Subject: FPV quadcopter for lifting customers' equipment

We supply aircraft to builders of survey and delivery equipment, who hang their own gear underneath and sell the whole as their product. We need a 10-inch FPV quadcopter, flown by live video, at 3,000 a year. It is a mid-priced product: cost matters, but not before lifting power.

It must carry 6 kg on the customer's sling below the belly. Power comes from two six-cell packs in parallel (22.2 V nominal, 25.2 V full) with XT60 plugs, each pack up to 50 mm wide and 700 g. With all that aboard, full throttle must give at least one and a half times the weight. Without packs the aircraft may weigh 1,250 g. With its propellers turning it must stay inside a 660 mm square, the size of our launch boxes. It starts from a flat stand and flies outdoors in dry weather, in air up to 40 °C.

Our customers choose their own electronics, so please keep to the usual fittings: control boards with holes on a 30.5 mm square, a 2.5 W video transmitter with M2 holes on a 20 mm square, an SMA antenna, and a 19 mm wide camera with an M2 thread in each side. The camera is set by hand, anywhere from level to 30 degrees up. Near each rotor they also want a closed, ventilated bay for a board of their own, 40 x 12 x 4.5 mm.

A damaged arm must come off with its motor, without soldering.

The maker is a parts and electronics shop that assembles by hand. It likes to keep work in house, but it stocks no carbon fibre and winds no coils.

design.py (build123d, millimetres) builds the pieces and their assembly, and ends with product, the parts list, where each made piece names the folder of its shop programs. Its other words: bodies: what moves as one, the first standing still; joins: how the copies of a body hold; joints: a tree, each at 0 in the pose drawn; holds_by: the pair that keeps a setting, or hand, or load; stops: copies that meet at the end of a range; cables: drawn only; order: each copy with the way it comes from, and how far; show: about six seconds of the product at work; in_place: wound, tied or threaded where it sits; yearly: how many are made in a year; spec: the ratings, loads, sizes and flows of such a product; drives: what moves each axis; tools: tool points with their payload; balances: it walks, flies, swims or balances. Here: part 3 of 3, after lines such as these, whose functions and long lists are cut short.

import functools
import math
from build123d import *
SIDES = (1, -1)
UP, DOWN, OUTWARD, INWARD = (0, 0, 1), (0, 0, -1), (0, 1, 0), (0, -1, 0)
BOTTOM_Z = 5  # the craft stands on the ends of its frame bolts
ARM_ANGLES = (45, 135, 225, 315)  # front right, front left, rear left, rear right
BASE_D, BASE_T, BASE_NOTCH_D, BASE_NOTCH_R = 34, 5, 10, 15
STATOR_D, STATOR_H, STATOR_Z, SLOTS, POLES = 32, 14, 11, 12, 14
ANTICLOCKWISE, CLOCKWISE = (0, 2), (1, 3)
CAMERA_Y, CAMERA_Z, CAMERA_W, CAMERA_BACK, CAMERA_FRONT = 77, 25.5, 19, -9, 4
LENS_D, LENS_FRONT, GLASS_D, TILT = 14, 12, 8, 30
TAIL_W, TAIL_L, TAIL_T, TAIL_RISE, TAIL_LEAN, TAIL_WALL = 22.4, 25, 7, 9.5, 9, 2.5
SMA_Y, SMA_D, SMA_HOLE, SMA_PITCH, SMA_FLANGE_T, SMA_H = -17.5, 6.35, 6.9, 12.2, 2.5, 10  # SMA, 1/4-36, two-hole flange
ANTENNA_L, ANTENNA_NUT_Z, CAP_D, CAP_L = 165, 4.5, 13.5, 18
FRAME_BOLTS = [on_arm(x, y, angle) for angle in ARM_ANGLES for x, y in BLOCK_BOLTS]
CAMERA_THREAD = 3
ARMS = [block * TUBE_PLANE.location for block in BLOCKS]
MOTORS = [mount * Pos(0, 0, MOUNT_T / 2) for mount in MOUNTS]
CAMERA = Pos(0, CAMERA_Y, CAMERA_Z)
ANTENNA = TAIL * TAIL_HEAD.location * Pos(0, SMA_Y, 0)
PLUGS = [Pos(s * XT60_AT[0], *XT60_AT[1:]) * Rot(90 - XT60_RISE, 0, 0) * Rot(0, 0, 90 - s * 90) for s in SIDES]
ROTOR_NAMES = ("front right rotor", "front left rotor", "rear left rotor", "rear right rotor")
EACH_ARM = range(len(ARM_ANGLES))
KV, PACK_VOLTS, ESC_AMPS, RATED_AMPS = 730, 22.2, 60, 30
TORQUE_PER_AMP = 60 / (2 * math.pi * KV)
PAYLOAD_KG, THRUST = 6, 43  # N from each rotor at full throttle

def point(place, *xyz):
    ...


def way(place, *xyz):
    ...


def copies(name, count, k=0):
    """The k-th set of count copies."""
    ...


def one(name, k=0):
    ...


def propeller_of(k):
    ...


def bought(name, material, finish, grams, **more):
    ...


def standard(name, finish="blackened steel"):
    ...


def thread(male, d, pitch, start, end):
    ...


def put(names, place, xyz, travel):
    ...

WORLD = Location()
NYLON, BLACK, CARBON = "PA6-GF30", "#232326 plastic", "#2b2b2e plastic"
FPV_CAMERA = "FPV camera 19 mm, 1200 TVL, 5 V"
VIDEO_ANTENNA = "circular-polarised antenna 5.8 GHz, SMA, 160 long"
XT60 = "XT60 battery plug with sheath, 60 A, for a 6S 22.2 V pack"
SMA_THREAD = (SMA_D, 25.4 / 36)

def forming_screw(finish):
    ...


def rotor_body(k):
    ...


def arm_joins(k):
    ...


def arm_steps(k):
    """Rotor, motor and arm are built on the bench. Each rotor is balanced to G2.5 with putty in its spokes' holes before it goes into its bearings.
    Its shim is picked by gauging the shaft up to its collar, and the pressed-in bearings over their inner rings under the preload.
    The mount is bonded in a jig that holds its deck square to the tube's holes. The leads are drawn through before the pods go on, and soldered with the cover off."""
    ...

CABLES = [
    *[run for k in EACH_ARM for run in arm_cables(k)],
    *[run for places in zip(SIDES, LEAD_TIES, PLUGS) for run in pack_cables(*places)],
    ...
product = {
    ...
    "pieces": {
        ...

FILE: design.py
        "Transmitter screw, thread lock": standard("ISO7045 M2x10"),
        "Radio receiver": bought("radio control receiver 900 MHz, 5 V, in heat-shrink", "FR4", BLACK, 1.5),
        "Control antenna": bought("T dipole antenna 900 MHz", "sleeved wire", BLACK, 3),
        "Cable tie": bought("cable tie 2.5 x 100, nylon, 80 N", "PA6", BLACK, 0.2, flexible=True),
        "Lead tie": bought("cable tie 2.5 x 100, nylon, 80 N", "PA6", BLACK, 0.2, flexible=True),
        "Nose screw": forming_screw("zinc steel"),
        "Camera": bought(FPV_CAMERA, "ABS", BLACK, 7, threads=[thread(False, 2, 0.4, (s * CAMERA_W / 2, 0, 0), (s * (CAMERA_W / 2 - CAMERA_THREAD), 0, 0)) for s in SIDES]),
        "Camera lens": bought(FPV_CAMERA, "glass", "#141c22 plastic", 0.5),
        "Camera spring washer": bought("conical spring washer M2, 2.2 x 4.5", "spring steel", "zinc steel", 0.05),
        "Camera screw": standard("ISO4762 M2x6", "zinc steel"),  # an L key reaches it past the root block
        "Tail screw": forming_screw("blackened steel"),
        "Antenna socket": bought("SMA socket with two-hole flange, on RG178", "brass", "gold", 3.5,
                                 threads=[thread(True, *SMA_THREAD, (0, 0, TAIL_WALL), (0, 0, TAIL_WALL + SMA_H)),
                                          *[thread(False, 2, 0.4, (s * SMA_PITCH / 2, 0, 0), (s * SMA_PITCH / 2, 0, -SMA_FLANGE_T)) for s in SIDES]]),
        "Socket screw, thread lock": standard("ISO7045 M2x5"),
        "Antenna nut": bought(VIDEO_ANTENNA, "brass", "gold", 2, threads=[thread(False, *SMA_THREAD, (0, 0, ANTENNA_NUT_Z), (0, 0, SMA_H))]),
        "Video antenna": bought(VIDEO_ANTENNA, "semi-rigid coaxial cable", BLACK, 7),
        "Antenna cap": bought(VIDEO_ANTENNA, "PC", "#ecebf0 plastic", 2),
        "Right strap": bought("hook-and-loop battery strap 20 x 300 with steel buckle", "fabric", "#28282b rubber", 7),

        "Left strap": bought("hook-and-loop battery strap 20 x 300 with steel buckle", "fabric", "#28282b rubber", 7),
        "Strap buckle": bought("hook-and-loop battery strap 20 x 300 with steel buckle", "steel", "chrome", 1.8),
        "Battery plug": bought(XT60, "PA6", "#f2b705 plastic", 1.6),
        "Plug sheath": bought(XT60, "PA6", "#6c6e75 plastic", 0.8),
        "Plug pin": bought(XT60, "brass", "gold", 0.5),
    },
    "bodies": {"frame": ["Bottom plate-1"], **{name: rotor_body(k) for k, name in enumerate(ROTOR_NAMES)}, "camera": ["Camera-1", "Camera lens-1", *copies("Camera screw", 2), *copies("Camera spring washer", 2)]},
    "joins": [
        *[join for k in EACH_ARM for join in arm_joins(k)],
        *[[nut, "Bottom plate-1", "press"] for nut in copies("Press nut", len(FRAME_BOLTS))],
        *[[pad, "Top plate-1", "glue"] for pad in copies("Battery pad", 2)],
        *[[tie, held, "tie"] for tie in copies("Cable tie", 2) for held in ("Control antenna-1", "Bottom plate-1")],
        *[[tie, "Top plate-1", "tie"] for tie in copies("Lead tie", 2)],
        ["Radio receiver-1", "Bottom plate-1", "glue"],  # foam tape
        *[[strap, "Top plate-1", "tie"] for strap in ("Right strap-1", "Left strap-1")],  # looped through two slots and closed by hook and loop
    ],
    "joints": [
        *[{"name": name, "type": "hinge", "on": "frame", "moves": name, "at": point(at, 0, 0, STATOR_Z), "axis": way(at, *UP)} for name, at in zip(ROTOR_NAMES, MOTORS)],
        {"name": "camera tilt", "type": "hinge", "on": "frame", "moves": "camera", "at": point(CAMERA, 0, 0, 0), "axis": [1, 0, 0], "range": [0, TILT], "holds_by": ["Camera-1", "Camera bracket-1"]},
    ],
    "stops": [{"joint": "camera tilt", "at": angle, "between": ["Camera-1", "Camera bracket-1"]} for angle in (0, TILT)],
    "drives": [{"joint": name, "by": [one("Motor stator", k), one("Rotor flux ring", k)], "rated": round(RATED_AMPS * TORQUE_PER_AMP, 2), "peak": round(ESC_AMPS * TORQUE_PER_AMP, 2),
                "speed": round(KV * PACK_VOLTS * 6), "brake": False} for k, name in enumerate(ROTOR_NAMES)],
    "tools": [{"on": "Bottom plate-1", "at": [0, 0, BOTTOM_Z], "payload_kg": PAYLOAD_KG}],
    "balances": True,
    "cables": CABLES,
    "order": [
        {"put": ["Bottom plate-1"]},
        put(copies("Press nut", len(FRAME_BOLTS)), WORLD, DOWN, 10),
        put(copies("Power board screw", 4), WORLD, DOWN, 20),
        put(copies("Power board spacer", 4), WORLD, UP, 20),
        # Sockets and pack leads are soldered to the loose board on a preheater; the battery plugs hang on their leads
        {"group": "power", "steps": [{"put": ["Power board-1"]}, put(copies("Arm socket", len(ARM_ANGLES)), WORLD, UP, 15)]},
        put("@power", WORLD, UP, 20),
        *[put([one("Battery plug", k), one("Plug sheath", k), *copies("Plug pin", 2, k)], at, UP, 30) for k, at in enumerate(PLUGS)],
        put(copies("Power board nut", 4), WORLD, UP, 15),
        put(["Radio receiver-1", "Control antenna-1"], WORLD, UP, 15),
        {"put": copies("Cable tie", 2), "in_place": "tied"},
        *[step for k in EACH_ARM for step in arm_steps(k)],
        {"group": "controller", "steps": [{"put": ["Flight controller-1"]}, {"put": copies("Controller grommet", 4), "from": list(UP), "travel": 10}]},
        {"group": "tail", "steps": [{"put": ["Tail bracket-1"]}, put("Antenna socket-1", ANTENNA, DOWN, 30), put(copies("Socket screw, thread lock", 2), ANTENNA, UP, 15)]},
        {"group": "deck", "steps": [
            {"put": ["Top plate-1"]},
            put(copies("Battery pad", 2), WORLD, UP, 10),
            put(copies("Controller screw", 4), WORLD, UP, 30),
            put(copies("Controller standoff", 4), WORLD, DOWN, 25),
            put(copies("Strap buckle", 2), WORLD, UP, 20),
            {"put": ["Right strap-1"], "in_place": "threaded"},
            {"put": ["Left strap-1"], "in_place": "threaded"},
            put("@controller", WORLD, DOWN, 25),
            put(copies("Controller nut", 4), WORLD, DOWN, 15),
            put(copies("Transmitter spacer", 4), WORLD, DOWN, 15),
            put(["Video transmitter-1", "Transmitter heat sink-1"], WORLD, DOWN, 25),
            put(copies("Transmitter screw, thread lock", 4), WORLD, UP, 20),
            put("Camera bracket-1", WORLD, DOWN, 20),
            put(copies("Nose screw", 2), WORLD, UP, 15),
            put(["Camera-1", "Camera lens-1"], WORLD, DOWN, 30),
            *[put(one(name, k), WORLD, (s, 0, 0), 12) for k, s in enumerate(SIDES) for name in ("Camera spring washer", "Camera screw")],
            put("@tail", WORLD, (0, -1, 0), 25),
            put(copies("Tail screw", 2), WORLD, UP, 15)]},
        put("@deck", WORLD, UP, 50),  # its two looms are plugged in at the power board's front edge while it is held this high
        put(copies("Frame bolt", len(FRAME_BOLTS)), WORLD, UP, 50),
        {"put": copies("Lead tie", 2), "in_place": "tied"},
        put(["Antenna nut-1", "Video antenna-1", "Antenna cap-1"], ANTENNA, UP, 20),
        *[put(name, ARMS[k], UP, 25) for k in EACH_ARM for name in (propeller_of(k), one("Propeller nut", k))],  # each propeller is first balanced on a mandrel, by sanding its heavy blade
    ],
    "show": [
        {"move": {"camera tilt": TILT}, "seconds": 1},
        {"move": {name: 360 if k in ANTICLOCKWISE else -360 for k, name in enumerate(ROTOR_NAMES)}, "seconds": 1.5},
        {"move": {name: 2520 if k in ANTICLOCKWISE else -2520 for k, name in enumerate(ROTOR_NAMES)}, "seconds": 3, "steady": True},
        {"move": {"camera tilt": 0}, "seconds": 1},
    ],
    "spec": {"grams": 1250, "volts": PACK_VOLTS, "use": "outdoor", "rpm": round(KV * PACK_VOLTS),  # without packs; rpm unloaded
             "loads": [{"on": one("Motor base", k), "newtons": THRUST, "way": way(at, *UP), "at": point(at, 0, 0, BASE_T)} for k, at in enumerate(MOTORS) if at.position.X > 0]},  # the left arms bear the same
}
